**Hand-over after the visit: servo motor with shaft, for a builder of packaging machines**

The customer builds carton and handling machines and needs a compact servo motor with a keyed shaft, driven by their own inverter on 400 V mains. They will take 10,000 a year.

**Performance.** 0.51 kW: 1.2 N m at 4,050 rpm, and 4.4 N m peak. The inverter gives 320 V, 1.5 A continuous and 5.3 A peak. Rotor inertia at most 0.3 kg cm², because the axes start and stop all day. It must turn smoothly at creep speed and be balanced to G2.5 with a half key.

**Shaft loads, at the middle of the shaft end.** 470 N radial for 20,000 h at rated speed; 740 N radial and 260 N axial as occasional peaks.

**Fit.**
- IEC flange FF75, 62 mm square: spigot 60 mm, four 5.5 mm holes on a 75 mm circle. The screws go in from the motor side.
- Shaft end 11 × 23 mm with a 4 mm key.
- Some machines add a seal carrier of the customer's own to the spigot face, with four thread-forming screws on a 48 mm circle.
- At most 180 mm behind the flange face and 85 mm above the shaft axis. On the other sides nothing may stand outside the flange's 62 mm square while the cables lead to the rear.
- At most 2.5 kg.

**Cables.** Their cables end in M23 plugs, one for power and one for signals. Each must be able to leave to the rear, to the front or to one side. The inverter reads a one-pole-pair resolver and a 1 kilohm silicon temperature sensor.

**Surroundings.** IP54, 40 °C rooms, storage down to -20 °C. Their workshop wants to change bearings and resolver without cutting a wire.

**Our side.** The works makes small electric motors. It has no machine for folding insulating paper, and won't get one for this job.

**Design reasoning**

**What the shaft asks of the frame**

The worst load is 740 N at the middle of the shaft end, 11.5 mm ahead of the flange face. With bearing centres 17.25 and 118 mm behind that face, the span is 100.75 mm and the overhang 28.75 mm. The front bearing carries 740 × 129.5 / 100.75 = 951 N and the rear one 211 N. At the steady 470 N the front bearing sees 604 N.

The shaft sees 65 MPa where its 11 mm end meets the 15 mm journal (740 × 11.5 = 8.5 N m), and 66 MPa in the 14.6 mm undercut at the front bearing's shoulder (211 × 95.5 = 20 N m). With the peak torque and a notch factor of 2.5 for its sharp corner, the first comes to 178 MPa; C45 bears about 250 MPa in rotating bending, so both hold.

**A thin rotor, to stay under the inertia limit**

Torque grows with rotor diameter squared times length, and inertia with the fourth power of diameter. I take 26 mm over the magnets and 60 mm of length. Cores, magnets and the shaft inside them weigh about 0.21 kg and have 0.16 kg cm²; balance rings, bearing rings, resolver and the rest of the shaft bring it to about 0.25. A rotor of 30 × 45 mm has the same torque volume, but reaches about 0.30, with nothing in hand, and takes 2 mm of depth from the winding.

Eight poles keep the iron thin. With four poles and six teeth, each tooth and yoke would carry twice the flux, and the yoke would grow from 2.7 to about 5 mm at the expense of copper.

Sixteen N42UH magnets sit in two rows on keyed sintered cores, under a 0.2 mm aramid band. The air gap is (27.4 - 26.4) / 2 = 0.5 mm. Eight poles against twelve teeth cog 24 times a turn, every 15°, so the rows are offset by 7.5° to cancel the main part.

**Twelve teeth, wound in the open**

A one-piece stator leaves about 1.8 mm between pole shoes. A winding needle would need that opening and a free lane down each slot, which is lost copper. I split the stator into twelve T-shaped teeth with a V tongue and groove. Each takes 104 turns of 0.355 mm wire before the ring is closed.

Folded slot liners are ruled out, so two like bobbin halves in glass-filled PPS close round each tooth, with 0.8 mm walls. Flat 0.2 mm strips part neighbouring coils. A circuit board behind the coils joins four in series per phase and makes the star. Filled epoxy buries both end windings and leads their heat to the housing.

I estimate 64 V per 1,000 rpm cold, so 259 V at rated speed. The winding's 22 ohms add 29 V at 1.5 A, which makes 288 V of the inverter's 320 V; the inductive drop has still to be worked out. With hot magnets I expect about 1.4 N m in the air gap at 1.5 A and 4.6 N m at 5.3 A. Both are estimates still to be tested.

**Bearings: the front slides, the rear locates**

On a 15 mm journal the choice is a 6202 or a 6302. At 604 N the 6202, rated 7.8 kN, lasts (7,800 / 604)³ million turns, about 9,000 h. The 6302, rated 11.4 kN, lasts about 28,000 h. Its 42 mm seat lets the finished rotor, 26.4 mm across, pass in from the front.

A wave washer preloads the front bearing with 75 N. That cannot hold 260 N, so a 6001 at the rear locates the shaft, between a shoulder and a picked shim with a circlip. Locating at the front would spare this small bearing, but the frame's growth would then shift the resolver's rotor in its stator by about 0.15 mm when hot.

**A frame on four long screws**

The frame is an extruded 6063 housing between two die-cast A380 shields. A cast barrel 105 mm long would lose 2.7 mm a side to 1.5° of draft, where the wall at the flats is only 3 mm. The extrusion leaves its corners open, so the customer's mounting screws can be reached behind the flange.

Short screws at each end would need eight screws and eight threads. Four M3 × 115 screws do it, in ways extruded beside the top and bottom flats. They are austenitic stainless, which grows more nearly with aluminium. At 1.2 kN when fitted, I estimate 0.8 kN at -20 °C and 2.2 kN at 125 °C; plain steel would swing from about 0.5 to 3 kN. The 211 N at the rear bearing tips the housing with 211 × 110 = 23 N m. That pulls 340 N on a screw if it acts sideways, 220 N if upright, and at most 410 N on a diagonal. The axial peak adds 65 N, so the joint stays closed.

The stator is shrunk in by 0.07 mm on diameter. At 125 °C aluminium outgrows steel by 56 × 11e-6 × 105 = 0.065 mm, so the grip nearly goes. A 2 mm pin in the top tooth's groove then takes the peak torque: 4.4 N m at 27.5 mm is 160 N, or 51 MPa in shear, of some 450 MPa that it bears.

**The rear room: resolver, leads and seals**

The size 15 resolver sits behind the rear bearing. Its rotor is keyed and clamped by a lock nut. Three half-turn cleats hold its stator, which can be turned to zero first.

Two bought M23 angled receptacles stand side by side at 29 mm pitch on a 3 mm plate. Their bevelled backs sweep less than half the pitch, so they pass each other. Phase, sensor and resolver leads end in keyed, latching plugs. The earth lead has its own screw in the shield. A tie bundles the leads under each swivel, so that they twist as one.

O-rings close the registers, tie screws and lead ways, and a flat gasket closes the cover. All are FKM for the heat. The front bearing's own seals close the shaft end, and four pilot holes take the customer's seal carrier.

**How the pieces are made at 10,000 a year**

Shields and cover are die cast, with draft, cored pockets and 0.4 mm of stock where the shields are turned. Laminations and connector plate are stamped. Bobbins and retaining rings are moulded to part in straight-opening dies; only the bobbins' terminal holes need side cores. Rotor cores, balance rings and resolver spacer are pressed from powder and reamed, so their outlines run straight through. The shaft is turned, milled and ground between centres. Gasket, label and coil separators are flat, for steel-rule dies. Bearings, magnets, connectors, resolver, hot-surface sign and fasteners are bought.

**Assembly and service**

Wound teeth are pushed into a ring and held by two hoops. Separators, board and sensor follow. The housing, heated to 150 °C, drops over the stator; the pin goes home and both ends are potted. The shields go on, the rotor enters from the front, then wave washer, support ring and circlip. Connectors, resolver, cover, label and hot-surface sign finish it.

For service, cover, resolver and front circlip come off and the rotor draws out forwards. With the plugs released and the tie screws out, the rear shield follows with its bearing. No wire is cut.

**Each target checked**

- **Power, 1.2 N m at 4,050 rpm and 4.4 N m peak:** to be tested. The peak has only about 4% in hand by the air-gap estimate, before losses. If these take more, the stack must grow longer. At 4,050 rpm the peak is out of reach: 5.3 A needs about 259 + 101 = 360 V of the 320 V, so the customer must be asked up to what speed they need it.
- **Inertia:** met, 0.25 of 0.3 kg cm² by calculation.
- **Smooth running:** to be tested. **G2.5:** to be tested on every rotor, with a half key; both balance rings have stock for drilling.
- **470 N for 20,000 h:** met for bearing fatigue, about 28,000 h at the front bearing, the worse of the two. The grease's life in a hot motor is to be tested.
- **740 N and 260 N peaks:** met. The front bearing takes 951 N of its static 5,400 N, and the rear one 260 + 75 = 335 N axially, where a quarter of its static rating of 2,360 N, or 590 N, is allowed; shaft and joint are reckoned above. A steady 260 N would be another matter: with the preload, the rear bearing would last under 4,000 h.
- **Flange, shaft end and seal-carrier holes:** met as drawn: 62 mm square, 60 mm spigot, four 5.5 mm holes on 75 mm; 11 × 23 mm with a 4 mm key; four pilots on 48 mm.
- **Size:** met, 162 of 180 mm behind the flange and 75.5 of 85 mm above the axis, with the other sides inside the 62 mm square.
- **Mass:** met, 2.2 kg. The aluminium frame is about 0.5 kg of that; in iron it would pass 2.5 kg.
- **Cable directions:** met, 233° on each connector, covering rear, front and its own outer side. To reach either end of that range, the neighbour must first be turned aside.
- **M23 plugs, resolver and temperature sensor:** met, with bought parts of those types.
- **IP54:** to be tested. The cover gasket's land narrows to 1.25 mm beside the lower tie screws, and the shaft end has no seal beyond the bearing's. If either leaks, that land must be widened or a shaft seal added.
- **40 °C room:** to be tested; I expect the frame to reach up to 125 °C. That burns at a touch, so a hot-surface sign sits on the top flat, ahead of the rating label, and the instructions call for a vented guard wherever a hand can reach the motor. The guard is part of the machine, as it would stand outside the motor's 62 mm square, and the customer has still to agree to it. Such a guard may cost some continuous torque, so the heat test is to be run with one as well as without. **-20 °C storage:** to be tested; the tie screws should keep 0.8 kN each, but common FKM seals are near their lower limit there; should they let water in, a low-temperature grade must replace them.
- **Bearing and resolver change without cutting a wire:** met.

design.py (build123d, millimetres) builds the pieces and their assembly, and ends with product, the parts list, where each made piece names the folder of its shop programs. Its other words: bodies: what moves as one, the first standing still; joins: how the copies of a body hold; joints: a tree, each at 0 in the pose drawn; after: joints that move first; holds_by: the pair that keeps a setting, or hand, or load; flexible: thin and springy; stops: copies that meet at the end of a range; cables: drawn only; order: each copy with the way it comes from, and how far; show: about six seconds of the product at work; stands: false if it is held, hung or bolted down; mounted: what a wall, door or bench holds; carries: the load of its use; yearly: how many are made in a year; spec: the ratings, loads, sizes and flows of such a product; drives: what moves each axis. Part 1 of 3:

FILE: design.py
"""Synchronous servo motor, 62 mm frame: 0.51 kW, 1.2 N m at 4,050 rpm, eight poles, resolver, keyed shaft, no brake.

Pieces on the motor's axis are built about z, which points to the rear; y is up and the power connector is at +x.
A name that ends in _AT is a station along that axis, counted from the flange face.
"""

import math

from build123d import *


# Frame
FRAME = 62
AXIS_HEIGHT = FRAME / 2
STOCK = 0.4  # on the machined faces of pressure die castings
DRAFT = 1.5
LEAD_IN = 0.5
REGISTER_PLAY = 0.02
REGISTER_L = 5
CORD = 1.5  # all O-rings but those of the tie screws
CORD_GROOVE_DEEP, CORD_GROOVE_W, CORD_GROOVE_FROM = 1.2, 2, 1.2
M3, M3_CORE, M3_CLOSE, M3_CLEAR = 3, 2.5, 3.2, 3.4
SPRING_WASHER_T = 1
TAP_RUN_OUT = 0.8  # drilled past a blind thread
DRILL_POINT = 140

# Front shield: IEC flange FF75
FLANGE_T, FLANGE_CORNER_D = 8, 85
SPIGOT_D, SPIGOT_H, SPIGOT_CHAMFER = 60, 2.5, 0.7
MOUNT_CIRCLE, MOUNT_D = 75, 5.5
PILOT_CIRCLE, PILOT_D = 48, 2.5  # for the thread-forming screws of a shaft seal carrier
PILOT_DEEP = 6
FRONT_LEAD_L, FRONT_LEAD_D = 2, 42.6
FRONT_HUB_D, FRONT_HUB_END_AT = 47, 23.3
FRONT_REGISTER_D = 52
POCKET_IN, POCKET_OUT, POCKET_FLOOR_AT, POCKET_RIB_T = 26.8, 29, 2, 2.2  # pockets core the flange out from behind, under the housing's end
CORE_DRAFT = 2  # in bores that the die forms

# Front bearing 6302, which slides: circlip DIN 472, support ring DIN 988, wave washer
FRONT_BEARING_BORE, FRONT_BEARING_D, FRONT_BEARING_W, FRONT_INNER_D = 15, 42, 13, 22.4
FRONT_SEAL_D, FRONT_SEAL_T, FRONT_SEAL_SUNK = 36, 0.6, 0.3
FRONT_BALL_CIRCLE, FRONT_BALL_D = 28.5, 8
FRONT_SEAT_D = FRONT_BEARING_D + 0.02
FRONT_CLIP_AT, FRONT_CLIP_T, FRONT_CLIP_GROOVE_D, FRONT_CLIP_TURN = 6, 1.75, 44.5, 31
CLIP_PLAY = 0.1
SUPPORT_BORE, SUPPORT_T = 30, 1
WAVE_D, WAVE_BORE, WAVE_T, WAVE_H = 41.6, 35, 0.5, 2  # 4 high when free, 75 N as fitted
WAVE_BITE = 0.15  # drawn so far into each of its seats
SUPPORT_AT = FRONT_CLIP_AT + FRONT_CLIP_T
WAVE_AT = SUPPORT_AT + SUPPORT_T
FRONT_BEARING_AT = WAVE_AT + WAVE_H

# Housing and label
HOUSING_L, TOP_FLAT_W, SIDE_FLAT_W, BEAD_D, HOUSING_EDGE_R = 105, 34, 33, 6.6, 1
HOUSING_TUBE_D, HOUSING_AS_EXTRUDED_D, RELIEF_R, BEAD_ROOT_R = 61, 51.2, 1.5, 0.4
END_ROOM_D, END_ROOM_AT = 55, 24  # round the front end winding
LABEL_W, LABEL_L, LABEL_T, LABEL_AT = 32, 72, 0.1, 34
SIGN_SIDE, SIGN_CORNER_R, SIGN_AT = 25, 1.5, 18  # the hot-surface sign, between the flange and the label
REAR_AT = FLANGE_T + HOUSING_L

# Tie screws and dowels. The screws are austenitic, so that they grow nearly as the frame does, and their heads bear on the rear shield itself:
# tightened to 0.75 N m, each pulls 1.2 kN at 20 C, 0.8 kN at -20 C and 2.2 kN at 125 C.
TIE_X, TIE_Y, TIE_WAY_D = TOP_FLAT_W / 2, 26.2, 3.6  # in the beads beside the top and bottom flats
TIE_L, TIE_GRIP, TIE_TAP, TIE_DRILL = 115, 5, 6.4, 7.2  # the grip strays by 0.45 at most; the hole has a flat floor
TIE_CORD, TIE_SEAL_D, TIE_SEAL_DEEP = 1, 4.6, 1.3  # an O-ring on each shank shuts the way into the rear shield
DOWEL_D, DOWEL_L, DOWEL_IN, DOWEL_SEAT, DOWEL_CORE = 3, 10, 6, 2.98, 2.8  # pressed into each end of the housing
DOWEL_HOLE, DOWEL_DEEP, HOLE_CHAMFER = 3.1, 4.5, 0.3  # in the shields
TIE_HEAD_AT = FLANGE_T - TIE_GRIP + TIE_L
TIES = [(sx * TIE_X, sy * TIE_Y) for sx in (1, -1) for sy in (1, -1)]
DOWEL = (27.8, -13.6)

# Stator: 12 teeth, 104 turns of 0.355 wire on each, four in series to a phase; 22 ohms between terminals, class F.
# 64 V per 1,000 rpm cold; with the magnets at 110 C the air gap gives 1.4 N m at 1.5 A and 4.6 N m at 5.3 A.
TEETH = 12
STATOR_D, STATOR_BORE, STACK_L, STACK_AT = 56, 27.4, 60, 34
SHRINK_FIT = 0.07  # on the diameter; closed stators are gauged and paired with housings within 0.015, which go on at 150 C
STATOR_PIN_D, STATOR_PIN_L, STATOR_PIN_AT = 2, 4, 88  # under the label; it clocks the stator and holds its torque at any heat
SHEET_T = 0.5
TOOTH_W, SLOT_IN, SLOT_OUT = 4.2, 14.9, 24.5
SHOE_W, SHOE_TIP = 5.3, 14.2
TONGUE_H = 0.7
BOBBIN_T, BOBBIN_DRAFT, BOBBIN_ROOT_R, SADDLE_H = 0.8, 0.6, 0.3, 3.5  # the saddles lift the end turns off the iron
STACK_PLAY, WINDOW_TAPER = 0.15, 10  # at each end of the stack; the taper leads the bobbin on
CHEEK_INNER_H, CHEEK_OUTER_H, STAND_OFF_D, STAND_OFF_H = 4.7, 6.8, 1.6, 2.2
LEDGE_W, LEDGE_T, LEDGE_R = 5.8, 1.8, 25.9  # the retaining ring bears on its corner, and passes the gate on its flat back
SEPARATOR_T, SEPARATOR_PLAY, SEPARATOR_FROM, SEPARATOR_TO, SEPARATOR_OVER = 0.2, 0.02, 15, 25.2, 4.5
TERMINAL_X, TERMINAL_Y, TERMINAL_D, TERMINAL_L, TERMINAL_IN, TERMINAL_FIT = 2.2, 24.6, 0.8, 8, 3.2, 0.06
COIL_R, WIRE_D, WRAP_H = 1.6, 0.4, 1.2
RING_D, RING_H, GATE_FLAT = 54.6, 3, 0.4
RESIN_BORE, RESIN_COVER = 28.8, 2  # over the board
PITCH = 360 / TEETH
SHEETS = round(STACK_L / SHEET_T)
STACK_MIDDLE_AT, STACK_END_AT = STACK_AT + STACK_L / 2, STACK_AT + STACK_L
BACK_GROOVE_W, BACK_GROOVE_FLOOR = STATOR_PIN_D + 0.05, FRAME / 2 - STATOR_PIN_L
COIL_IN, COIL_OUT = SLOT_IN + BOBBIN_T, SLOT_OUT - BOBBIN_T
SLOT_INSET = SEPARATOR_T / 2 + SEPARATOR_PLAY
TOOTH_TURNS = [-PITCH * k for k in range(TEETH)]
PHASES = "WVU"  # of the first three coils; U-V-W turns the shaft clockwise, seen on its end (IEC 60034-8)

# Connection board, temperature sensor and the plugs inside the motor
BOARD_D, BOARD_BORE, BOARD_T = 53, 30, 1.6
TERMINAL_HOLE, HEADER_PIN_D, HEADER_PIN_OUT, HEADER_HOLE = 1.1, 1, 0.6, 1.3
SENSOR_D, SENSOR_L, SENSOR_R, SENSOR_NOTCH = 3, 8, 17, 3.3  # 5.5 from all copper of the board
PLUG_T, PLUG_WALL, PLUG_DEEP, PLUG_H, PLUG_KEY = 4, 0.7, 5, 5, 0.8
LATCH_W, LATCH_T, LATCH_REACH, LATCH_BARB = 2.5, 0.6, 2, 0.4
HEADER_R, HEADER_H = 20.9, 16  # the sockets on the board reach back through the rear shield
POWER_PLUG_L, POWER_PLUG_PITCH, POWER_PLUG_ANGLE = 12, 4, 60
SENSOR_PLUG_L, SENSOR_PLUG_PITCH, SENSOR_PLUG_ANGLE = 7, 2.5, 120
RESOLVER_PLUG_L, RESOLVER_PLUG_PITCH, RESOLVER_PLUG_ANGLE, RESOLVER_PLUG_R, RESOLVER_SOCKET_H = 10.5, 1.5, 120, 14, 7
BOARD_Z = CHEEK_OUTER_H + STAND_OFF_H
BOARD_AT = STACK_END_AT + BOARD_Z
RESIN_H = BOARD_Z + BOARD_T + RESIN_COVER
SENSOR_ANGLE = 90 + PITCH / 2
HEADER_PINS = [(0, POWER_PLUG_PITCH * k) for k in (1, 0, -1)]
PEG_D, SOCKET_PEGS = 1.2, [(-1.2, -1.5), (-1.2, 1.5)]

# Rotor: two rows of eight magnets, air gap 0.5 over the band; inertia 0.25 kg cm2
POLES, ROWS, SKEW = 8, 2, 7.5
CORE_D, CORE_BORE, RIB_W, RIB_H = 21, 15, 0.8, 0.4
MAGNET_T, MAGNET_EDGE, MAGNET_PLAY, BAND_T = 2.5, 1, 0.1, 0.2
BALANCE_D, BALANCE_T = 23, 3.5
BOND_GAP = 0.04  # on the diameter, for the retaining compound under cores and balance rings
CORE_KEY_W, CORE_KEY_L, CORE_KEY_FLOOR, CORE_KEYWAY_TOP, CORE_KEY_PLAY = 3, 36, 5.7, 8.9, 0.1  # DIN 6885; two opposite keys balance each other
CORE_L = STACK_L / ROWS
MAGNET_D = CORE_D + 2 * MAGNET_T
MAGNET_TURNS = [[SKEW / 2 - SKEW * row + 360 / POLES * k for k in range(POLES)] for row in range(ROWS)]

# Rear bearing 6001, which locates the shaft
REAR_BEARING_BORE, REAR_BEARING_D, REAR_BEARING_W, REAR_INNER_D, REAR_BEARING_AT = 12, 28, 8, 17.1, 114
REAR_CLIP_T, REAR_CLIP_GROOVE_D = 1.2, 29.4
SHIM_BORE, SHIM_T = 20, 0.5  # its thickness is picked so that the outer ring has no end play
SPACER_BORE, SPACER_D, SPACER_L, SPACER_CHAMFER = 12.05, 15, 4, 0.2
REAR_SEAT_D = REAR_BEARING_D + 0.01
REAR_BEARING_END_AT = REAR_BEARING_AT + REAR_BEARING_W
REAR_CLIP_AT = REAR_BEARING_AT - SHIM_T - REAR_CLIP_T

# Resolver, size 15. The nut, at 12 N m, clamps its keyed rotor, the spacer and the bearing's inner ring against the shaft's shoulder with 5 kN.
RESOLVER_D, RESOLVER_BORE, RESOLVER_L, RESOLVER_SUNK = 36.83, 10, 16, 1.5
RESOLVER_FLANGE, RESOLVER_GROOVE_W, RESOLVER_GROOVE_D, RESOLVER_ROTOR_D, RESOLVER_HUB_D = 3, 2, 34.4, 20, 15
RESOLVER_KEY_W, RESOLVER_KEY_L, RESOLVER_KEY_FLOOR, RESOLVER_KEYWAY_TOP = 2, 12, 3.8, 6  # DIN 6885
CLAMP_R, CLAMP_ANGLES, CLAMP_D, CLAMP_T, CLAMP_BOSS_D, CLAMP_H = 21.6, (30, 150, 270), 8.4, 1.8, 6, 4
HEEL_D, HEEL_H, HEEL_FACED_D = 46.6, 0.3, 9  # each clamp bridges from this ledge to the resolver's flange, and presses it with 600 N at 0.9 N m
RESOLVER_SEAT_D = RESOLVER_D + 0.03
RESOLVER_AT = REAR_BEARING_END_AT + SPACER_L
CLAMP_AT = RESOLVER_AT + RESOLVER_FLANGE
NUT_AT = RESOLVER_AT + RESOLVER_L

# Earth terminal
EARTH_ANGLE, EARTH_TURN = 330, 70
LUG_D, LUG_T, LUG_NECK, LUG_BARREL, LUG_BARREL_FROM, LUG_BARREL_L = 5.7, 0.75, 2.8, 3.3, 4.2, 4.8

# Shaft: IEC end 11 k6 x 23, keyway DIN 6885, centre hole DIN 332 DR M4
END_D, END_L = 11, 23
KEY_W, KEY_L, KEY_DEEP, KEY_FROM = 4, 18, 2.5, 2
KEY_FIT = 0.02  # keyways P9
CENTRE_D = 6.7
CENTRE_THREAD, CENTRE_CORE, CENTRE_TAP, CENTRE_DRILL = 4, 3.3, 10, 13
COLLAR_D, JOURNAL_FIT, TAIL_FIT = 21.4, 0.01, 0.02  # the shoulders' faces reach 20.8 for the 6302 and 14.5 for the 6001
UNDERCUT_L, UNDERCUT_DEEP, UNDERCUT_ANGLE = 2, 0.2, 15  # DIN 509 E at both bearing shoulders
THREAD_D, THREAD_PITCH, RELIEF_D, RELIEF_L, SHAFT_END_AT = 8, 1, 6.5, 2, 153.5
REAR_CENTRE_D = 3.2
NUT_H, NUT_FLATS, NUT_FLANGE_D = 9.4, 13, 17.9
COLLAR_AT = FRONT_BEARING_AT + FRONT_BEARING_W
CORE_SEAT_AT = STACK_AT - BALANCE_T
TAIL_AT, THREAD_AT = RESOLVER_AT - 0.3, NUT_AT - 0.5
SHAFT_STEPS = [  # diameter, from, to
    (END_D, -END_L, 0),
    (FRONT_BEARING_BORE + JOURNAL_FIT, 0, COLLAR_AT),
    (COLLAR_D, COLLAR_AT, CORE_SEAT_AT),
    (CORE_BORE - BOND_GAP, CORE_SEAT_AT, REAR_BEARING_AT),
    (REAR_BEARING_BORE + JOURNAL_FIT, REAR_BEARING_AT, TAIL_AT),
    (RESOLVER_BORE - TAIL_FIT, TAIL_AT, THREAD_AT),
    (THREAD_D, THREAD_AT, SHAFT_END_AT),
]
SHAFT_CHAMFERS = [0.5, 0.3, 0.3, 0.2, 0.3, 0.3, 0.7]  # on the free edge of each step
KEYWAYS = [  # width, length, middle, floor above the axis, turn about it
    (KEY_W - KEY_FIT, KEY_L, KEY_FROM + KEY_L / 2 - END_L, END_D / 2 - KEY_DEEP, 0),
    *[(CORE_KEY_W - KEY_FIT, CORE_KEY_L, STACK_MIDDLE_AT, CORE_KEY_FLOOR, turn) for turn in (0, 180)],
    (RESOLVER_KEY_W - KEY_FIT, RESOLVER_KEY_L, RESOLVER_AT + RESOLVER_L / 2, RESOLVER_KEY_FLOOR, 0),
]

# Rear shield and cover; heights count from the axis, depths from the shield's front face
SHOULDER, RISER_W, RISER_TOP, CORNER_R = 29, 58, 32, 2
REAR_L, REAR_DRAFT, REAR_FLOOR, ROOM, ROOM_R = 39, 0.8, 3, 54, 1.8
REAR_HUB_D, REAR_HUB_L, REAR_SHOULDER_D, REAR_SHOULDER_T = 34.5, 3, 24, 2.5
REAR_RING_BORE, RESOLVER_RECESS_D, ROOT_R = 50.4, 32, 0.5
PAD_W, PAD_FROM, PAD_END, PAD_TAP = 6.4, 14, 30, 6.8
TIE_BOSS_D, TIE_SINK_D = 7.6, 6
SCREW_RIB_W, SCREW_RIB_LOW, SCREW_RIB_END, SCREW_RIB_DRAFT = 4.8, 24, 30.5, 1  # under the connectors' screws
WINDOW_PLAY, WINDOW_DRAFT = 0.5, 3
COVER_X, COVER_UP, COVER_DOWN, COVER_BOSS_D, COVER_TAP = 27, 24, 27, 6, 6
CORNER_FILL_LOW = 18  # the upper corners are filled down to here, as a land for the gasket inside the cover's screws
COVER_T, COVER_H, COVER_WALL, DOME_D, LIP_H, LIP_T = 3.5, 9.2, 2.5, 53.4, 2.8, 2
GASKET_WINDOW, GASKET_BAND, GASKET_T, COVER_FEET = 54.4, 3.2, 1, 0.8  # the feet stop the gasket's squeeze at a fifth
COVER_SCREWS = [(sx * COVER_X, y) for sx in (1, -1) for y in (COVER_UP, -COVER_DOWN)]
HEEL_TOP = CLAMP_AT - REAR_AT
PAD_TOP = HEEL_TOP - HEEL_H
COVER_AT = REAR_AT + REAR_L + COVER_FEET
REAR_TAPER = (REAR_L + STOCK) * math.tan(math.radians(REAR_DRAFT))

# Connectors: angled swivel receptacles M23 x 1, flange 26 with holes of 2.7, 19.8 square
PLATE_W, PLATE_L, PLATE_T = 59, 30, 3
SOCKET_X, SOCKET_AT = 14.5, 130
SOCKET_SQUARE, SOCKET_HOLES, SOCKET_BASE_H, SOCKET_H, SOCKET_CONE_D, SOCKET_TOP_D = 26, 19.8, 6, 11.5, 31.5, 24.5
ELBOW_NECK_D, BARREL_D, BARREL_H, BACK_L, BACK_W = 23.5, 25, 25.5, 12, 16
BACK_BEVEL, BACK_EDGE_R = 50, 3  # the back sweeps a radius of 14.3, and so passes its neighbour at any setting
WAIST_D, WAIST_H = 22.5, 2.5
CREST_H, CREST_W, CREST_ROOT_W, MOUTH_COLLAR_D = 40.5, 11, 17, 26
POWER_TURN, SIGNAL_TURN = 0, 7
SWIVEL_IN, SWIVEL_OUT, SWIVEL_ASIDE = 30, 203, 125  # from straight back; the mouth meets its neighbour, turned aside, at both ends
BARREL_L, MOUTH_D, MOUTH_BORE, MOUTH_END = 13, 23, 20, 28
LEAD_WAY_D, SWIVEL_D, SWIVEL_FROM, BARREL_BORE, SOCKET_CORD_BORE = 16, 19, 2.5, 19, 20
SOCKET_THREAD, SOCKET_CORE, SOCKET_CLOSE, SOCKET_CLEAR, SOCKET_TAP, SOCKET_DRILL = 2.5, 2.05, 2.7, 2.9, 5.8, 6.5  # blind, with a flat floor
SOCKET_SCREW_L, SERRATED_D, SERRATED_T = 14, 4.8, 0.45
LEAD_WAY_DEEP, PLATE_CORD_BORE = 10, 17
BUNDLE_D, STRAP_W, STRAP_T, STRAP_HEAD = 3.8, 2.5, 0.9, 4
INSERT_FROM, INSERT_L, CONTACT_FROM, CRIMP_L, CONTACT_L = 8.5, 12, 11.5, 7, 14.5  # each crimp lies sunk in a chamber: 6.2 of creepage between poles
EARTH_LEAD, EARTH_POLE = 1.5, 4  # the earth pin makes first and breaks last
LEAF_W, LEAF_T, LEAF_FROM, LEAF_L, LEAF_BITE = 2, 0.25, 14, 5, 0.15
POWER_PIN_D, POWER_BARREL_D, SIGNAL_PIN_D, SIGNAL_BARREL_D = 2, 3, 1, 1.8
PLATE_Z = AXIS_HEIGHT + RISER_TOP
SOCKET_Z = PLATE_Z + PLATE_T
SOCKET_SCREWS = [(side * SOCKET_X + sx * SOCKET_HOLES / 2, sy * SOCKET_HOLES / 2) for side in (-1, 1) for sx in (-1, 1) for sy in (-1, 1)]


def polar(radius, angle):
    return (radius * math.cos(math.radians(angle)), radius * math.sin(math.radians(angle)))


def slope(length, angle=DRAFT):
    return length * math.tan(math.radians(angle))


POWER_PINS = [polar(5.2, 30 + 60 * k) for k in range(6)]
SIGNAL_PINS = [polar(5.8, 90 + 40 * k) for k in range(9)] + [polar(2.2, 30 + 120 * k) for k in range(3)]
TERMINALS = [(-TERMINAL_X, TERMINAL_Y), (TERMINAL_X, TERMINAL_Y)]  # start and end of the coil
SENSOR = polar(SENSOR_R, SENSOR_ANGLE)
CLAMPS, EARTH = [polar(CLAMP_R, angle) for angle in CLAMP_ANGLES], polar(CLAMP_R, EARTH_ANGLE)
HEADER, SENSOR_SOCKET = (Location((*polar(HEADER_R, angle), 0), (0, 0, angle)) for angle in (POWER_PLUG_ANGLE, SENSOR_PLUG_ANGLE))
RESOLVER_SOCKET = Location((*polar(RESOLVER_PLUG_R, RESOLVER_PLUG_ANGLE), RESOLVER_L - RESOLVER_SUNK), (0, 0, RESOLVER_PLUG_ANGLE))


def placed(place, points):
    return [tuple((place * Location(point)).position)[:2] for point in points]


COIL_PADS = [placed(Rot(0, 0, turn), TERMINALS) for turn in TOOTH_TURNS]
HEADER_PADS, SOCKET_PEG_HOLES = placed(HEADER, HEADER_PINS), placed(SENSOR_SOCKET, SOCKET_PEGS)


def half_section(points):
    """The sketch for a revolve about z, from (radius, z) or (radius, z, corner radius)."""
    with BuildSketch(Plane.XZ) as section:
        Polygon(*[p[:2] for p in points], align=None)
        for r, z, radius in [p for p in points if len(p) == 3]:
            fillet(section.vertices().sort_by_distance((r, z, 0))[0], radius)
    return section.sketch


def blind_hole(d, deep, thread=0, thread_deep=0):
    """A drilled hole from z = 0 down, ending in the drill's point; its thread is drawn at the major diameter."""
    mouth = [(thread / 2, 0), (thread / 2, -thread_deep), (d / 2, -thread_deep)] if thread else [(d / 2, 0)]
    with BuildPart() as hole:
        revolve(half_section([(0, 0), *mouth, (d / 2, -deep), (0, -deep - slope(d / 2, 90 - DRILL_POINT / 2))]))
    return hole.part


def tapped_m3(deep):
    return blind_hole(M3_CORE, deep + TAP_RUN_OUT, M3, deep)


def chamfered_mouth(d):
    """The lead-in of a hole that runs from z = 0 down."""
    with BuildPart() as mouth:
        Cone(d / 2 - HOLE_CHAMFER, d / 2 + HOLE_CHAMFER, 2 * HOLE_CHAMFER, align=(Align.CENTER, Align.CENTER, Align.MAX))
    return mouth.part


def dowel_hole():
    with BuildPart() as hole:
        add(blind_hole(DOWEL_HOLE, DOWEL_DEEP))
        add(chamfered_mouth(DOWEL_HOLE))
    return hole.part


def register_cut(d, face, way):
    """What the lathe takes off outside a register of diameter d that stands on a face; way: +1 if it points along z."""
    r, floor = (d - REGISTER_PLAY) / 2, d / 2 - CORD_GROOVE_DEEP
    near, far = CORD_GROOVE_FROM, CORD_GROOVE_FROM + CORD_GROOVE_W
    outline = [(FRAME, 0), (r, 0), (r, near), (floor, near), (floor, far), (r, far), (r, REGISTER_L - LEAD_IN), (r - LEAD_IN, REGISTER_L), (FRAME, REGISTER_L)]
    return half_section([(x, face + way * z) for x, z in outline])


# ---------------------------------------------------------------- frame


def front_shield_casting():
    """As it leaves the die, which parts at the flange's front edge."""
    bore, spigot, register, hub = FRONT_BEARING_D / 2 - STOCK, SPIGOT_D / 2 + STOCK, FRONT_REGISTER_D / 2 + STOCK, FRONT_HUB_D / 2
    front, parting, back, step = -SPIGOT_H - STOCK, -STOCK, FLANGE_T + STOCK, FLANGE_T + REGISTER_L
    with BuildPart() as casting:
        with BuildSketch(Plane.XY.offset(parting)) as flange:
            Rectangle(FRAME, FRAME)
            Circle(FLANGE_CORNER_D / 2, mode=Mode.INTERSECT)
            fillet(flange.vertices(), 1)
            with PolarLocations(MOUNT_CIRCLE / 2, 4, 45):
                Circle(MOUNT_D / 2 - STOCK - slope(back - parting), mode=Mode.SUBTRACT)
        extrude(amount=back - parting, taper=DRAFT)
        revolve(half_section([(0, front), (spigot, front), (spigot + slope(SPIGOT_H, 3), parting), (0, parting)]))
        revolve(half_section([(0, back), (POCKET_IN, back), (register, step), (hub + slope(FRONT_HUB_END_AT - step), step, 1.5),
                              (hub, FRONT_HUB_END_AT, 0.5), (0, FRONT_HUB_END_AT)]))
        with BuildSketch(Plane.XY.offset(back)) as pockets:
            Circle(POCKET_OUT)
            Circle(POCKET_IN, mode=Mode.SUBTRACT)
            for x, y in ((TIE_X, TIE_Y), DOWEL):  # a rib stands beside each hole
                for side in (1, -1):
                    Rectangle(FRAME, POCKET_RIB_T, rotation=side * math.degrees(math.atan2(y, x)), mode=Mode.SUBTRACT)
            fillet(pockets.vertices(), 0.9)
        extrude(amount=POCKET_FLOOR_AT - back, taper=CORE_DRAFT, mode=Mode.SUBTRACT)
        fillet(casting.edges().filter_by_position(Axis.Z, POCKET_FLOOR_AT - 0.01, POCKET_FLOOR_AT + 0.01), ROOT_R)
        waist = bore - slope(FRONT_BEARING_AT - front, CORE_DRAFT)
        revolve(half_section([(0, front), (bore, front), (waist, FRONT_BEARING_AT), (bore, FRONT_HUB_END_AT), (0, FRONT_HUB_END_AT)]), mode=Mode.SUBTRACT)
    return casting.part


def make_front_shield():
    seat, groove, spigot = FRONT_SEAT_D / 2, FRONT_CLIP_GROOVE_D / 2, SPIGOT_D / 2
    groove_end = FRONT_CLIP_AT + FRONT_CLIP_T + CLIP_PLAY
    with BuildPart() as shield:
        add(front_shield_casting())
        revolve(half_section([(0, -2 * SPIGOT_H), (FRAME, -2 * SPIGOT_H), (FRAME, 0), (spigot, 0), (spigot, SPIGOT_CHAMFER - SPIGOT_H), (spigot - SPIGOT_CHAMFER, -SPIGOT_H), (0, -SPIGOT_H)]), mode=Mode.SUBTRACT)
        revolve(half_section([(0, -SPIGOT_H), (FRONT_LEAD_D / 2, -SPIGOT_H), (seat, FRONT_LEAD_L - SPIGOT_H), (seat, FRONT_CLIP_AT), (groove, FRONT_CLIP_AT), (groove, groove_end), (seat, groove_end),
                              (seat, FRONT_HUB_END_AT), (0, FRONT_HUB_END_AT)]), mode=Mode.SUBTRACT)
        revolve(register_cut(FRONT_REGISTER_D, FLANGE_T, 1), mode=Mode.SUBTRACT)
        with PolarLocations(MOUNT_CIRCLE / 2, 4, 45):
            Hole(MOUNT_D / 2)
        with Locations(Plane.YX.offset(SPIGOT_H)), PolarLocations(PILOT_CIRCLE / 2, 4, 45):
            add(blind_hole(PILOT_D, PILOT_DEEP), mode=Mode.SUBTRACT)
        with Locations(*[(x, y, FLANGE_T) for x, y in TIES]):
            for d, deep in ((M3_CORE, TIE_DRILL), (M3, TIE_TAP)):
                Cylinder(d / 2, deep, align=(Align.CENTER, Align.CENTER, Align.MAX), mode=Mode.SUBTRACT)
            add(chamfered_mouth(M3), mode=Mode.SUBTRACT)
        with Locations((*DOWEL, FLANGE_T)):
            add(dowel_hole(), mode=Mode.SUBTRACT)
    return shield.part


def housing_profile():
    """The extruded section: a tube with four flats, between which the corners lie open for the mounting screws, and a bead round each tie screw."""
    with BuildSketch() as profile:
        RectangleRounded(TOP_FLAT_W, FRAME, HOUSING_EDGE_R)
        RectangleRounded(FRAME, SIDE_FLAT_W, HOUSING_EDGE_R)
        Circle(HOUSING_TUBE_D / 2)
        with Locations(*TIES):
            Circle(BEAD_D / 2)
        fillet([v for v in profile.vertices() if abs(math.hypot(v.X, v.Y) - HOUSING_TUBE_D / 2) < 0.01], RELIEF_R)
        fillet([profile.vertices().sort_by_distance((x, y + math.copysign(BEAD_D / 2, y)))[0] for x, y in TIES], BEAD_ROOT_R)
        Circle(HOUSING_AS_EXTRUDED_D / 2, mode=Mode.SUBTRACT)
        with Locations(*TIES):
            Circle(TIE_WAY_D / 2, mode=Mode.SUBTRACT)
    return profile.sketch


def make_housing():
    front, room, rear = FRONT_REGISTER_D / 2, END_ROOM_D / 2, STATOR_D / 2
    ledge, step = END_ROOM_AT - FLANGE_T, STACK_AT - FLANGE_T
    with BuildPart() as housing:
        extrude(housing_profile(), amount=HOUSING_L)
        revolve(half_section([(0, 0), (front + LEAD_IN, 0), (front, 2 * LEAD_IN), (front, ledge), (room, ledge), (room, step), (rear, step), (rear, HOUSING_L - 2 * LEAD_IN),
                              (rear + LEAD_IN, HOUSING_L), (0, HOUSING_L)]), mode=Mode.SUBTRACT)  # the step stops the stator
        with Locations(Location((*DOWEL, 0), (180, 0, 0)), (*DOWEL, HOUSING_L)):
            add(blind_hole(DOWEL_CORE, DOWEL_IN + LEAD_IN, DOWEL_SEAT, DOWEL_IN), mode=Mode.SUBTRACT)
            add(chamfered_mouth(DOWEL_SEAT), mode=Mode.SUBTRACT)
        with Locations(Plane((0, FRAME / 2, STATOR_PIN_AT - FLANGE_T), z_dir=(0, 1, 0))):
            Hole(STATOR_PIN_D / 2, STATOR_PIN_L)
    return housing.part


def make_label():
    with BuildPart() as label:
        with BuildSketch():
            RectangleRounded(LABEL_W, LABEL_L, 1)
        extrude(amount=LABEL_T)
    return label.part


def make_hot_surface_sign():
    """A warning triangle; its print is not drawn"""
    with BuildPart() as sign:
        with BuildSketch() as triangle:
            Polygon(*[polar(SIGN_SIDE / math.sqrt(3), angle) for angle in (90, 210, 330)], align=None)
            fillet(triangle.vertices(), SIGN_CORNER_R)
        extrude(amount=LABEL_T)
    return sign.part


def rear_block(inset):
    """The rear shield's section below its shoulders, drawn in by inset."""
    with BuildSketch() as outline:
        with Locations((0, (SHOULDER - FRAME / 2) / 2)):
            RectangleRounded(FRAME - 2 * inset, FRAME / 2 + SHOULDER - 2 * inset, CORNER_R - inset)
    return outline.sketch


def rear_riser(inset):
    """The part of that section which carries the connectors."""
    with BuildSketch() as outline:
        Rectangle(RISER_W - 2 * inset, RISER_TOP, align=(Align.CENTER, Align.MIN))
        fillet(outline.vertices(), 0.6)
    return outline.sketch


def rear_shield_casting():
    """As it leaves the die, which parts at the block's front edge."""
    back, hub = REAR_L + STOCK, REAR_HUB_D / 2
    inner_screw, outer_screw = SOCKET_X - SOCKET_HOLES / 2, SOCKET_X + SOCKET_HOLES / 2
    register, inner, bore = STATOR_D / 2 + STOCK, REAR_RING_BORE / 2, REAR_BEARING_D / 2 - STOCK
    shoulder, floor, top = REAR_BEARING_END_AT - REAR_AT - STOCK, RESOLVER_AT - REAR_AT + STOCK, HEEL_TOP + STOCK
    web = shoulder + STOCK + REAR_SHOULDER_T
    with BuildPart() as room:
        with BuildSketch() as mouth:
            Rectangle(ROOM, ROOM)
            with Locations(*[(x, y) for x, y in COVER_SCREWS if y < 0]):
                Circle(COVER_BOSS_D / 2, mode=Mode.SUBTRACT)
            for side in (1, -1):  # filled corners under the connectors' outer screws
                Polygon(*[(side * x, y) for x, y in ((outer_screw - SCREW_RIB_W, ROOM / 2), (ROOM / 2, CORNER_FILL_LOW), (ROOM / 2, ROOM / 2))][::side], align=None, mode=Mode.SUBTRACT)
            fillet(mouth.vertices(), ROOM_R)
        extrude(amount=back - REAR_FLOOR, taper=DRAFT)
        mirror(about=Plane.XY.offset(back / 2), mode=Mode.REPLACE)
    with BuildPart() as casting:
        with BuildSketch(Plane.XY.offset(-STOCK)):
            add(rear_block(0))
        extrude(amount=back + STOCK, taper=REAR_DRAFT)
        with BuildSketch(Plane.XY.offset(-STOCK)):  # riser for the connectors
            Rectangle(RISER_W - 0.2, RISER_TOP + REAR_TAPER + STOCK / 2, align=(Align.CENTER, Align.MIN))
        extrude(amount=back + STOCK, taper=REAR_DRAFT)
        add(room.part, mode=Mode.SUBTRACT)
        revolve(half_section([(0, REAR_FLOOR), (hub + slope(web - REAR_FLOOR, 2), REAR_FLOOR), (hub, web), (0, web)]))  # bearing hub
        with BuildSketch(Plane.XY.offset(REAR_FLOOR)):  # ribs that seat the resolver, with the threads for its clamps and the earth lug
            for angle in (EARTH_ANGLE, *CLAMP_ANGLES):
                with PolarLocations(PAD_FROM, 1, angle):
                    Rectangle(FRAME / 2, PAD_W, align=(Align.MIN, Align.CENTER))
            Rectangle(2 * PAD_END, 2 * PAD_END, mode=Mode.INTERSECT)
        extrude(amount=top - REAR_FLOOR, taper=DRAFT)
        with BuildSketch(Plane.XY.offset(REAR_FLOOR)):  # ribs under the connectors' inner screws
            with Locations((inner_screw, SCREW_RIB_LOW), (-inner_screw, SCREW_RIB_LOW)):
                Rectangle(SCREW_RIB_W + 2 * slope(SCREW_RIB_END, SCREW_RIB_DRAFT), RISER_TOP - 2 - SCREW_RIB_LOW, align=(Align.CENTER, Align.MIN))
        extrude(amount=SCREW_RIB_END - REAR_FLOOR, taper=SCREW_RIB_DRAFT)
        fillet(casting.edges(Select.LAST).filter_by(lambda e: e.length > REAR_L / 2 and e.center().Y > SCREW_RIB_LOW + 1), 2 * ROOT_R)
        with BuildSketch(Plane.XY.offset(REAR_FLOOR)):  # seats of the tie screws
            with Locations(*TIES):
                Circle(TIE_BOSS_D / 2)
        extrude(amount=TIE_HEAD_AT + STOCK - REAR_AT - REAR_FLOOR, taper=DRAFT)
        fillet(casting.edges().filter_by(lambda e: abs(e.start_point().Z - REAR_FLOOR) + abs(e.end_point().Z - REAR_FLOOR) < 0.01), ROOT_R)
        revolve(half_section([(0, 0), (0, -REAR_HUB_L), (hub, -REAR_HUB_L, ROOT_R), (hub + slope(REAR_HUB_L, 3), -STOCK, 0.8), (inner - slope(REGISTER_L, 3), -STOCK, ROOT_R), (inner, -REGISTER_L),
                              (register, -REGISTER_L), (register + slope(REGISTER_L, 3), -STOCK, ROOT_R), (register + 1, -STOCK), (register + 1, 0)]))  # bearing hub and register
        revolve(half_section([(0, -REAR_HUB_L), (bore, -REAR_HUB_L), (bore - slope(shoulder + REAR_HUB_L, 2), shoulder), (REAR_SHOULDER_D / 2, shoulder), (REAR_SHOULDER_D / 2 + slope(web - shoulder, 4), web),
                              (RESOLVER_RECESS_D / 2, web, 0.8), (RESOLVER_RECESS_D / 2 + slope(floor - web, 5), floor), (RESOLVER_D / 2 - STOCK - slope(top - floor, 4), floor), (RESOLVER_D / 2 - STOCK, top), (0, top)]), mode=Mode.SUBTRACT)
        with BuildSketch(Plane.XY.offset(-STOCK)):  # windows for the stator's two sockets
            for place, length in ((HEADER, POWER_PLUG_L), (SENSOR_SOCKET, SENSOR_PLUG_L)):
                with Locations(place):
                    RectangleRounded(PLUG_T + 2 * WINDOW_PLAY, length + 2 * WINDOW_PLAY, 1.2)
        extrude(amount=STOCK + REAR_FLOOR + ROOT_R, taper=-WINDOW_DRAFT, mode=Mode.SUBTRACT)
    return casting.part


def make_rear_shield():
    seat, groove, socket = REAR_SEAT_D / 2, REAR_CLIP_GROOVE_D / 2, RESOLVER_SEAT_D / 2
    slot, shoulder, floor = REAR_CLIP_AT - REAR_AT, REAR_BEARING_END_AT - REAR_AT, RESOLVER_AT - REAR_AT
    slot_end = slot + REAR_CLIP_T + CLIP_PLAY
    top = Plane((0, RISER_TOP, SOCKET_AT - REAR_AT), x_dir=(1, 0, 0), z_dir=(0, 1, 0))
    with BuildPart() as shield:
        add(rear_shield_casting())
        revolve(register_cut(STATOR_D, 0, -1), mode=Mode.SUBTRACT)
        revolve(half_section([(0, -REAR_HUB_L), (seat + LEAD_IN, -REAR_HUB_L), (seat, LEAD_IN - REAR_HUB_L), (seat, slot), (groove, slot), (groove, slot_end), (seat, slot_end),
                              (seat, shoulder), (0, shoulder)]), mode=Mode.SUBTRACT)  # bearing seat
        revolve(half_section([(0, floor), (socket, floor), (socket, PAD_TOP - LEAD_IN), (socket + LEAD_IN, PAD_TOP), (HEEL_D / 2, PAD_TOP),
                              (HEEL_D / 2, HEEL_TOP + 2 * STOCK), (0, HEEL_TOP + 2 * STOCK)]), mode=Mode.SUBTRACT)  # resolver seat
        with Locations(*[(x, y, HEEL_TOP) for x, y in CLAMPS], (*EARTH, PAD_TOP)):  # ledges for the clamps, and a bright seat for the earth lug
            Cylinder(HEEL_FACED_D / 2, 1, align=(Align.CENTER, Align.CENTER, Align.MIN), mode=Mode.SUBTRACT)
        split(bisect_by=Plane.XY.offset(REAR_L), keep=Keep.BOTTOM)
        split(bisect_by=top, keep=Keep.BOTTOM)
        with Locations(*[(x, y, REAR_L) for x, y in TIES]):
            CounterBoreHole(M3_CLOSE / 2, TIE_SINK_D / 2, REAR_AT + REAR_L - TIE_HEAD_AT)
        with Locations(*TIES):
            Hole(TIE_SEAL_D / 2, TIE_SEAL_DEEP)
        with Locations(Location((*DOWEL, 0), (180, 0, 0))):
            add(dowel_hole(), mode=Mode.SUBTRACT)
        with Locations(*[(x, y, REAR_L) for x, y in COVER_SCREWS]):
            add(tapped_m3(COVER_TAP), mode=Mode.SUBTRACT)
        with Locations(*[(x, y, PAD_TOP) for x, y in (*CLAMPS, EARTH)]):
            add(tapped_m3(PAD_TAP), mode=Mode.SUBTRACT)
        with Locations(top):
            with Locations(*SOCKET_SCREWS):
                CounterBoreHole(SOCKET_CORE / 2, SOCKET_THREAD / 2, SOCKET_TAP, SOCKET_DRILL)
            with GridLocations(2 * SOCKET_X, 0, 2, 1):  # lead ways, each with a seat for an O-ring
                CounterBoreHole(LEAD_WAY_D / 2, PLATE_CORD_BORE / 2 + CORD, CORD_GROOVE_DEEP, LEAD_WAY_DEEP)
    return shield.part


def cover_corners(inward):
    """The four corners outside the cover's screws, reaching so far past their centres."""
    with BuildSketch() as corners:
        with Locations(*[(x + math.copysign(FRAME / 4 - inward, x), y + math.copysign(FRAME / 4 - inward, y)) for x, y in COVER_SCREWS]):
            RectangleRounded(FRAME / 2, FRAME / 2, inward)
    return corners.sketch


def make_rear_cover():
    """A flange with a shallow dome, centred by a lip and seated on a foot at each screw"""
    dome, room = DOME_D / 2, DOME_D / 2 - LIP_T
    with BuildPart() as cover:
        extrude(rear_block(REAR_TAPER), amount=COVER_T, taper=2 * DRAFT)
        extrude(rear_riser(REAR_TAPER), amount=COVER_T, taper=2 * DRAFT)
        revolve(half_section([(0, COVER_T - 1), (dome + 1.5, COVER_T - 1), (dome + 1.5, COVER_T), (dome, COVER_T, 1), (dome - slope(COVER_H - COVER_T, 6), COVER_H, 3), (0, COVER_H)]))
        revolve(half_section([(0, -LIP_H), (dome - LEAD_IN, -LIP_H), (dome - slope(LIP_H, 3), LEAD_IN - LIP_H), (dome, 0, 0.5), (dome + 1, 0), (dome + 1, 1), (0, 1)]))
        revolve(half_section([(0, -LIP_H), (room, -LIP_H), (room - slope(COVER_H, 6), COVER_H - COVER_WALL, 1.5), (0, COVER_H - COVER_WALL)]), mode=Mode.SUBTRACT)
        with BuildSketch():
            with Locations(*COVER_SCREWS):
                Circle(M3_CLEAR / 2)
        extrude(amount=COVER_T, taper=-2 * DRAFT, mode=Mode.SUBTRACT)
        with BuildSketch():
            add(rear_block(REAR_TAPER))
            add(cover_corners(0.5), mode=Mode.INTERSECT)
            with Locations(*COVER_SCREWS):
                Circle(M3_CLEAR / 2, mode=Mode.SUBTRACT)
        extrude(amount=-COVER_FEET, taper=2 * DRAFT)
    return cover.part


def make_cover_gasket():
    """At its free thickness; it passes inside the cover's screws and feet"""
    with BuildSketch() as window:
        Rectangle(GASKET_WINDOW - 2 * GASKET_T, GASKET_WINDOW - 2 * GASKET_T)
        add(cover_corners(M3_CLEAR / 2 + GASKET_BAND + GASKET_T), mode=Mode.SUBTRACT)
        offset(amount=GASKET_T)
    with BuildPart() as gasket:
        with BuildSketch():
            add(rear_block(REAR_TAPER))
            add(rear_riser(REAR_TAPER))
            add(window.sketch, mode=Mode.SUBTRACT)
            add(cover_corners(M3_CLEAR / 2), mode=Mode.SUBTRACT)
        extrude(amount=GASKET_T)
    return gasket.part


def make_connector_plate():
    with BuildPart() as plate:
        with BuildSketch():
            RectangleRounded(PLATE_W, PLATE_L, 1.5)
            with GridLocations(2 * SOCKET_X, 0, 2, 1):
                Circle(LEAD_WAY_D / 2, mode=Mode.SUBTRACT)
            with Locations(*SOCKET_SCREWS):
                Circle(SOCKET_CLEAR / 2, mode=Mode.SUBTRACT)
        extrude(amount=PLATE_T)
    return plate.part


# ---------------------------------------------------------------- stator, each piece for the tooth that points to +y


def lamination_outline():
    """A T with a pole shoe; a V tongue on one end of its yoke meets the groove of the next"""
    outer, bore, half = (STATOR_D + SHRINK_FIT) / 2, STATOR_BORE / 2, PITCH / 2
    heel = SLOT_OUT / math.cos(math.radians(half))
    middle = (outer + heel) / 2
    tongue = math.degrees(TONGUE_H / middle)
    shoe = math.degrees(math.asin(SHOE_W / STATOR_BORE))
    flank = [(TOOTH_W / 2, SLOT_OUT), (TOOTH_W / 2, SLOT_IN), (SHOE_W / 2, SHOE_TIP)]
    with BuildSketch() as outline:
        with BuildLine():
            CenterArc((0, 0), outer, 90 - half, PITCH)
            Polyline(polar(outer, 90 - half), polar(middle, 90 - half - tongue), polar(heel, 90 - half), *flank, polar(bore, 90 - shoe))
            CenterArc((0, 0), bore, 90 - shoe, 2 * shoe)
            Polyline(polar(outer, 90 + half), polar(middle, 90 + half - tongue), polar(heel, 90 + half), *[(-x, y) for x, y in flank], polar(bore, 90 + shoe))
        make_face()
        with Locations((0, BACK_GROOVE_FLOOR)):
            RectangleRounded(BACK_GROOVE_W, BACK_GROOVE_W, 0.25, align=(Align.CENTER, Align.MIN), mode=Mode.SUBTRACT)
    return outline.sketch


def make_tooth_lamination():
    with BuildPart() as lamination:
        extrude(lamination_outline(), amount=SHEET_T)
    return lamination.part


def slot_width(y):
    """From the middle of the tooth to the separator, at that height."""
    return slope(y, PITCH / 2) - SLOT_INSET / math.cos(math.radians(PITCH / 2))


def bobbin_cheeks():
    """The two plates between which the coil lies. Beyond the stack the outer one has a ledge for the retaining ring, and a stand-off for the board."""
    end = STACK_L / 2
    with BuildPart() as cheeks:
        with BuildSketch(Plane.YZ):
            for y, height in ((SLOT_IN, CHEEK_INNER_H), (COIL_OUT, CHEEK_OUTER_H)):
                with Locations((y, 0)):
                    Rectangle(BOBBIN_T, STACK_L + 2 * height, align=(Align.MIN, Align.CENTER))
            with Locations((COIL_OUT, 0)), GridLocations(0, STACK_L + STACK_PLAY + CHEEK_OUTER_H, 1, 2):
                Rectangle(LEDGE_T, CHEEK_OUTER_H - STACK_PLAY, align=(Align.MIN, Align.CENTER))
        extrude(amount=slot_width(SLOT_OUT), taper=BOBBIN_DRAFT)
        with BuildSketch() as sector:
            Polygon((0, SLOT_IN - 1), *[(slot_width(y), y) for y in (SLOT_IN - 1, SLOT_OUT)], (LEDGE_W, LEDGE_R), (0, LEDGE_R + 1), align=None)
            Circle(LEDGE_R, mode=Mode.INTERSECT)
        extrude(amount=end + CHEEK_OUTER_H, both=True, mode=Mode.INTERSECT)
        with Locations(*[Plane((0, COIL_OUT + LEDGE_T / 2, way * (end + CHEEK_OUTER_H - 0.1)), z_dir=(0, 0, way)) for way in (1, -1)]):
            Cone(STAND_OFF_D / 2, STAND_OFF_D / 2 - slope(STAND_OFF_H), STAND_OFF_H + 0.1, align=(Align.CENTER, Align.CENTER, Align.MIN))
        split(bisect_by=Plane.YZ, keep=Keep.TOP)
    return cheeks.part


def bobbin_room():
    """What the tooth takes, and the hollows under both saddles."""
    with BuildPart() as room:
        with BuildSketch(Plane.YZ.offset(TOOTH_W / 2)):
            with Locations((SLOT_IN - 1, 0)):
                Rectangle(LEDGE_R - SLOT_IN + 2, STACK_L + 2 * STACK_PLAY, align=(Align.MIN, Align.CENTER))
        extrude(amount=-TOOTH_W, taper=-WINDOW_TAPER)
        with BuildSketch(Plane.XZ.offset(-COIL_IN)):
            RectangleRounded(TOOTH_W, STACK_L + 2 * (SADDLE_H - BOBBIN_T), COIL_R - BOBBIN_T)
        extrude(amount=COIL_IN - COIL_OUT)
    return room.part


def make_bobbin_half():
    """Two close round a tooth from its sides, and the coil binds them. The rear ledge holds a terminal; both ledges have the hole, so that one piece serves either side"""
    with BuildPart() as bobbin:
        add(bobbin_cheeks())
        with BuildSketch(Plane.XZ.offset(-SLOT_IN - BOBBIN_T / 2)):
            RectangleRounded(TOOTH_W + 2 * BOBBIN_T, STACK_L + 2 * SADDLE_H, COIL_R)
            split(bisect_by=Plane.YZ, keep=Keep.TOP)
        extrude(amount=SLOT_IN - COIL_OUT)
        fillet(bobbin.edges(Select.NEW).filter_by(lambda e: e.center().X > 0.1), BOBBIN_ROOT_R)
        add(bobbin_room(), mode=Mode.SUBTRACT)
        with Locations(*[Plane((TERMINAL_X, TERMINAL_Y, way * (STACK_L / 2 + CHEEK_OUTER_H)), z_dir=(0, 0, way)) for way in (1, -1)]):
            Hole((TERMINAL_D - TERMINAL_FIT) / 2, TERMINAL_IN)
    return bobbin.part


def make_phase_separator():
    """A flat strip between two coils, from the slot's mouth to the yoke, and out to where the end windings part"""
    with BuildPart() as separator:
        with BuildSketch():
            RectangleRounded(STACK_L + 2 * SEPARATOR_OVER, SEPARATOR_TO - SEPARATOR_FROM, 1)
        extrude(amount=SEPARATOR_T)
    return separator.part


def make_coil_terminal():
    """Pointed, to find its hole in the board"""
    with BuildPart() as pin:
        Cylinder(TERMINAL_D / 2, TERMINAL_L, align=(Align.CENTER, Align.CENTER, Align.MIN))
        chamfer(pin.edges().filter_by(GeomType.CIRCLE), 0.3)
    return pin.part


def coil_outside(first, last):
    """The winding's outer shape between two heights on the tooth, about the middle of the stack."""
    with BuildPart() as outside:
        for y in (first, last):
            half = slot_width(y)
            build = half - TOOTH_W / 2 - BOBBIN_T
            with BuildSketch(Plane.XZ.offset(-y)):
                RectangleRounded(2 * half, STACK_L + 2 * (SADDLE_H + build), COIL_R + build)
        loft(ruled=True)
    return outside.part


def coil_tails():
    """Start and end of the wire, each wrapped round its terminal; about the top of the ledge."""
    with BuildPart() as tails:
        with Locations(*TERMINALS):
            Cylinder(TERMINAL_D / 2 + WIRE_D, WRAP_H, align=(Align.CENTER, Align.CENTER, Align.MIN))
        for x, y in TERMINALS:
            with BuildLine():
                FilletPolyline((x, y, WRAP_H / 3), (x, COIL_OUT - 1, WRAP_H / 3), (x, COIL_OUT - 1, -WRAP_H), radius=WIRE_D)
            with BuildSketch(Plane((x, y, WRAP_H / 3), z_dir=(0, -1, 0))):
                Circle(WIRE_D / 2)
            sweep()
    return tails.part

def make_coil():
    """Its 104 turns as one body"""
    with BuildPart() as coil:
        add(coil_outside(COIL_IN, COIL_OUT))
        with BuildSketch(Plane.XZ):
            RectangleRounded(TOOTH_W + 2 * BOBBIN_T, STACK_L + 2 * SADDLE_H, COIL_R)
        extrude(amount=-SLOT_OUT, mode=Mode.SUBTRACT)
        chamfer(coil.faces().sort_by(Axis.Y)[0].edges() + coil.faces().sort_by(Axis.Y)[-1].edges(), BOBBIN_ROOT_R)
        with Locations((0, 0, STACK_L / 2 + CHEEK_OUTER_H)):
            add(coil_tails())
            with Locations(*TERMINALS):
                Hole(TERMINAL_D / 2, WRAP_H)
    return coil.part


def make_retaining_ring():
    """A hoop round the bobbins' ledges, which keeps the twelve teeth in a circle until the housing grips them. A flat keeps the gate's vestige off the housing"""
    outer = RING_D / 2
    with BuildPart() as ring:
        revolve(half_section([(LEDGE_R + slope(RING_H), 0, 0.4), (outer - slope(RING_H), 0, 0.4), (outer, RING_H), (LEDGE_R, RING_H)]))
        split(bisect_by=Plane((0, GATE_FLAT - outer, RING_H), z_dir=(0, 1, slope(1))), keep=Keep.TOP)
    return ring.part


def board_opening():
    """The bore, with a notch for the temperature sensor."""
    with BuildSketch() as opening:
        Circle(BOARD_BORE / 2)
        with PolarLocations(SENSOR_R / 2, 1, SENSOR_ANGLE):
            SlotCenterToCenter(SENSOR_R, SENSOR_NOTCH)
        fillet(opening.vertices().filter_by(lambda v: abs(math.dist(tuple(v)[:2], polar(BOARD_BORE / 2, SENSOR_ANGLE)) - SENSOR_NOTCH / 2) < 0.1), 0.5)
    return opening.sketch


def make_connection_board():
    """Links the coils in series and in star"""
    with BuildPart() as board:
        with BuildSketch():
            Circle(BOARD_D / 2)
            add(board_opening(), mode=Mode.SUBTRACT)
            for places, d in ((sum(COIL_PADS, []), TERMINAL_HOLE), (HEADER_PADS + SOCKET_PEG_HOLES, HEADER_HOLE)):
                with Locations(*places):
                    Circle(d / 2, mode=Mode.SUBTRACT)
        extrude(amount=BOARD_T)
    return board.part


def make_temperature_sensor():
    """In its double sleeve; the tip lies between two end windings"""
    with BuildPart() as sensor:
        Cylinder(SENSOR_D / 2, SENSOR_L, align=(Align.CENTER, Align.CENTER, Align.MAX))
        fillet(sensor.edges().sort_by(Axis.Z)[0], SENSOR_D / 2 - 0.1)
    return sensor.part


def potting(d, height):
    """Resin round the end turns, out to the housing's bore of d; from the stack's face. What it fills of the slots is not drawn"""
    bore, hoop, lap = RESIN_BORE / 2, LEDGE_R - 0.2, 0.1
    with BuildPart() as tooth:
        add(bobbin_cheeks())
        mirror(about=Plane.YZ)
        add(coil_outside(COIL_IN - 2 * lap, COIL_OUT + 2 * lap))
    with BuildPart() as resin:
        revolve(half_section([(bore, 0), (hoop, 0), (hoop, RING_H), (d / 2, RING_H), (d / 2, height), (bore, height)]))
        with BuildSketch():
            with PolarLocations((SEPARATOR_FROM + SEPARATOR_TO) / 2, TEETH, PITCH / 2):
                Rectangle(SEPARATOR_TO - SEPARATOR_FROM + 4 * lap, 2 * SLOT_INSET + lap)
        extrude(amount=SEPARATOR_OVER, mode=Mode.SUBTRACT)
        with PolarLocations(0, TEETH), Locations((0, 0, -STACK_L / 2)):
            add(tooth.part, mode=Mode.SUBTRACT)
    return resin.part


def make_front_potting():
    return potting(END_ROOM_D, BOARD_Z)


def make_rear_potting():
    """It buries the board with all its joints, the sensor and the feet of both sockets"""
    with BuildPart() as resin:
        add(potting(STATOR_D, RESIN_H))
        with BuildSketch(Plane.XY.offset(BOARD_Z)):
            Circle(BOARD_D / 2)
            add(board_opening(), mode=Mode.SUBTRACT)
        extrude(amount=BOARD_T, mode=Mode.SUBTRACT)
        with PolarLocations(0, TEETH), Locations((0, 0, CHEEK_OUTER_H)):
            add(coil_tails(), mode=Mode.SUBTRACT)
            with Locations(*TERMINALS):
                Cylinder(TERMINAL_D / 2, TERMINAL_L - TERMINAL_IN, align=(Align.CENTER, Align.CENTER, Align.MIN), mode=Mode.SUBTRACT)
        for place, socket in ((HEADER, make_power_header()), (SENSOR_SOCKET, make_sensor_socket())):
            with Locations(Location((0, 0, BOARD_Z + BOARD_T)) * place):
                add(socket, mode=Mode.SUBTRACT)
        with Locations((*SENSOR, RESIN_H)):
            add(make_temperature_sensor(), mode=Mode.SUBTRACT)
    return resin.part


# ---------------------------------------------------------------- plugs inside the motor: x outward, the row of poles along y


def plug_nose(length):
    """One corner is cut off as a key."""
    with BuildSketch() as nose:
        Rectangle(PLUG_T - 2 * PLUG_WALL, length - 2 * PLUG_WALL)
        chamfer(nose.vertices().sort_by_distance((-PLUG_T, length))[0], PLUG_KEY)
    return nose.sketch


def shroud(length, height):
    """A socket, with a window for the plug's latch; its contacts are not drawn"""
    with BuildPart() as socket:
        with BuildSketch():
            RectangleRounded(PLUG_T, length, 0.6)
        extrude(amount=height)
        chamfer(socket.edges().group_by(Axis.Z)[-1], 0.3)
        with BuildSketch(Plane.XY.offset(height)):
            add(plug_nose(length))
        extrude(amount=-PLUG_DEEP, mode=Mode.SUBTRACT)
        with Locations((PLUG_T / 2, 0, height - LATCH_REACH)):
            Box(2 * PLUG_WALL + 0.2, LATCH_W + 0.2, LATCH_REACH, align=(Align.CENTER, Align.CENTER, Align.MAX), mode=Mode.SUBTRACT)
    return socket.part


def make_power_header():
    with BuildPart() as header:
        add(shroud(POWER_PLUG_L, HEADER_H))
        with Locations(*HEADER_PINS):
            Cylinder(HEADER_PIN_D / 2, BOARD_T + HEADER_PIN_OUT, align=(Align.CENTER, Align.CENTER, Align.MAX))
    return header.part


def make_sensor_socket():
    """Crimped to the sensor's leads; only its plastic pegs enter the board."""
    with BuildPart() as socket:
        add(shroud(SENSOR_PLUG_L, HEADER_H))
        with Locations(*SOCKET_PEGS):
            Cylinder(PEG_D / 2, BOARD_T, align=(Align.CENTER, Align.CENTER, Align.MAX))
    return socket.part


def plug(length):
    """About the mouth of its socket"""
    side, arm = PLUG_T / 2, PLUG_T / 2 + 0.1
    with BuildPart() as body:
        extrude(plug_nose(length), amount=0.2 - PLUG_DEEP)
        chamfer(body.edges().group_by(Axis.Z)[0], 0.3)
        with BuildSketch():
            RectangleRounded(PLUG_T, length, 0.6)
        extrude(amount=PLUG_H)
        with BuildSketch(Plane.XZ):
            Polygon((side, PLUG_H - 1), (arm, PLUG_H - 1), (arm, -LATCH_REACH), (side - LATCH_BARB, -LATCH_REACH), (arm, -LATCH_REACH - 1.4), (arm + LATCH_T, -LATCH_REACH - 1.4),
                    (arm + LATCH_T, PLUG_H), (side, PLUG_H), align=None)
        extrude(amount=LATCH_W / 2, both=True)
    return body.part


# ---------------------------------------------------------------- rotor


def shaft_outline():
    """(radius, z) from the drive end to the tail, without grooves; each step is chamfered on the side away from the collar."""
    points = []
    for (d, start, end), c in zip(SHAFT_STEPS, SHAFT_CHAMFERS):
        r = d / 2
        points += [(r - c, start), (r, start + c)] if start <= COLLAR_AT else [(r, start)]
        points += [(r, end - c), (r - c, end)] if start >= COLLAR_AT else [(r, end)]
    return points


def undercut(bore, shoulder, way):
    """(radius, z) from a bearing's journal down, along and up its shoulder; way: +1 if the journal lies behind the shoulder."""
    r = (bore + JOURNAL_FIT) / 2
    ramp = slope(UNDERCUT_DEEP, 90 - UNDERCUT_ANGLE)
    return [(r + UNDERCUT_DEEP, shoulder + way * (UNDERCUT_L + ramp)), (r - UNDERCUT_DEEP, shoulder + way * (UNDERCUT_L - ramp)), (r - UNDERCUT_DEEP, shoulder), (r + UNDERCUT_DEEP, shoulder)]


def make_shaft():
    cone = slope((CENTRE_D - CENTRE_CORE) / 2, 60)
    with BuildPart() as shaft:
        revolve(half_section([(0, -END_L), *shaft_outline(), (REAR_CENTRE_D / 2, SHAFT_END_AT), (0, SHAFT_END_AT - slope(REAR_CENTRE_D / 2, 60))]))
        revolve(half_section([(RELIEF_D / 2, THREAD_AT), (COLLAR_D, THREAD_AT), (COLLAR_D, THREAD_AT + RELIEF_L), (RELIEF_D / 2, THREAD_AT + RELIEF_L)]), mode=Mode.SUBTRACT)  # thread relief
        for outline in (undercut(FRONT_BEARING_BORE, COLLAR_AT, -1), undercut(REAR_BEARING_BORE, REAR_BEARING_AT, 1)):
            revolve(half_section(outline), mode=Mode.SUBTRACT)
        with Locations(Plane.YX.offset(END_L)):
            add(blind_hole(CENTRE_CORE, CENTRE_DRILL, CENTRE_THREAD, CENTRE_TAP), mode=Mode.SUBTRACT)
            Cone(CENTRE_CORE / 2, CENTRE_D / 2, cone, align=(Align.CENTER, Align.CENTER, Align.MAX), mode=Mode.SUBTRACT)
        for width, length, middle, floor, turn in KEYWAYS:
            with BuildSketch(Plane.XZ.rotated((0, 0, turn)).offset(-floor)):
                with Locations((0, middle)):
                    SlotOverall(length, width, rotation=90)
            extrude(amount=-width, mode=Mode.SUBTRACT)
    return shaft.part


def core_outline():
    with BuildSketch() as outline:
        Circle(CORE_D / 2)
        with PolarLocations(CORE_D / 2, POLES, 90 + 180 / POLES):
            RectangleRounded(2 * RIB_H, RIB_W, 0.25)
    return outline.sketch
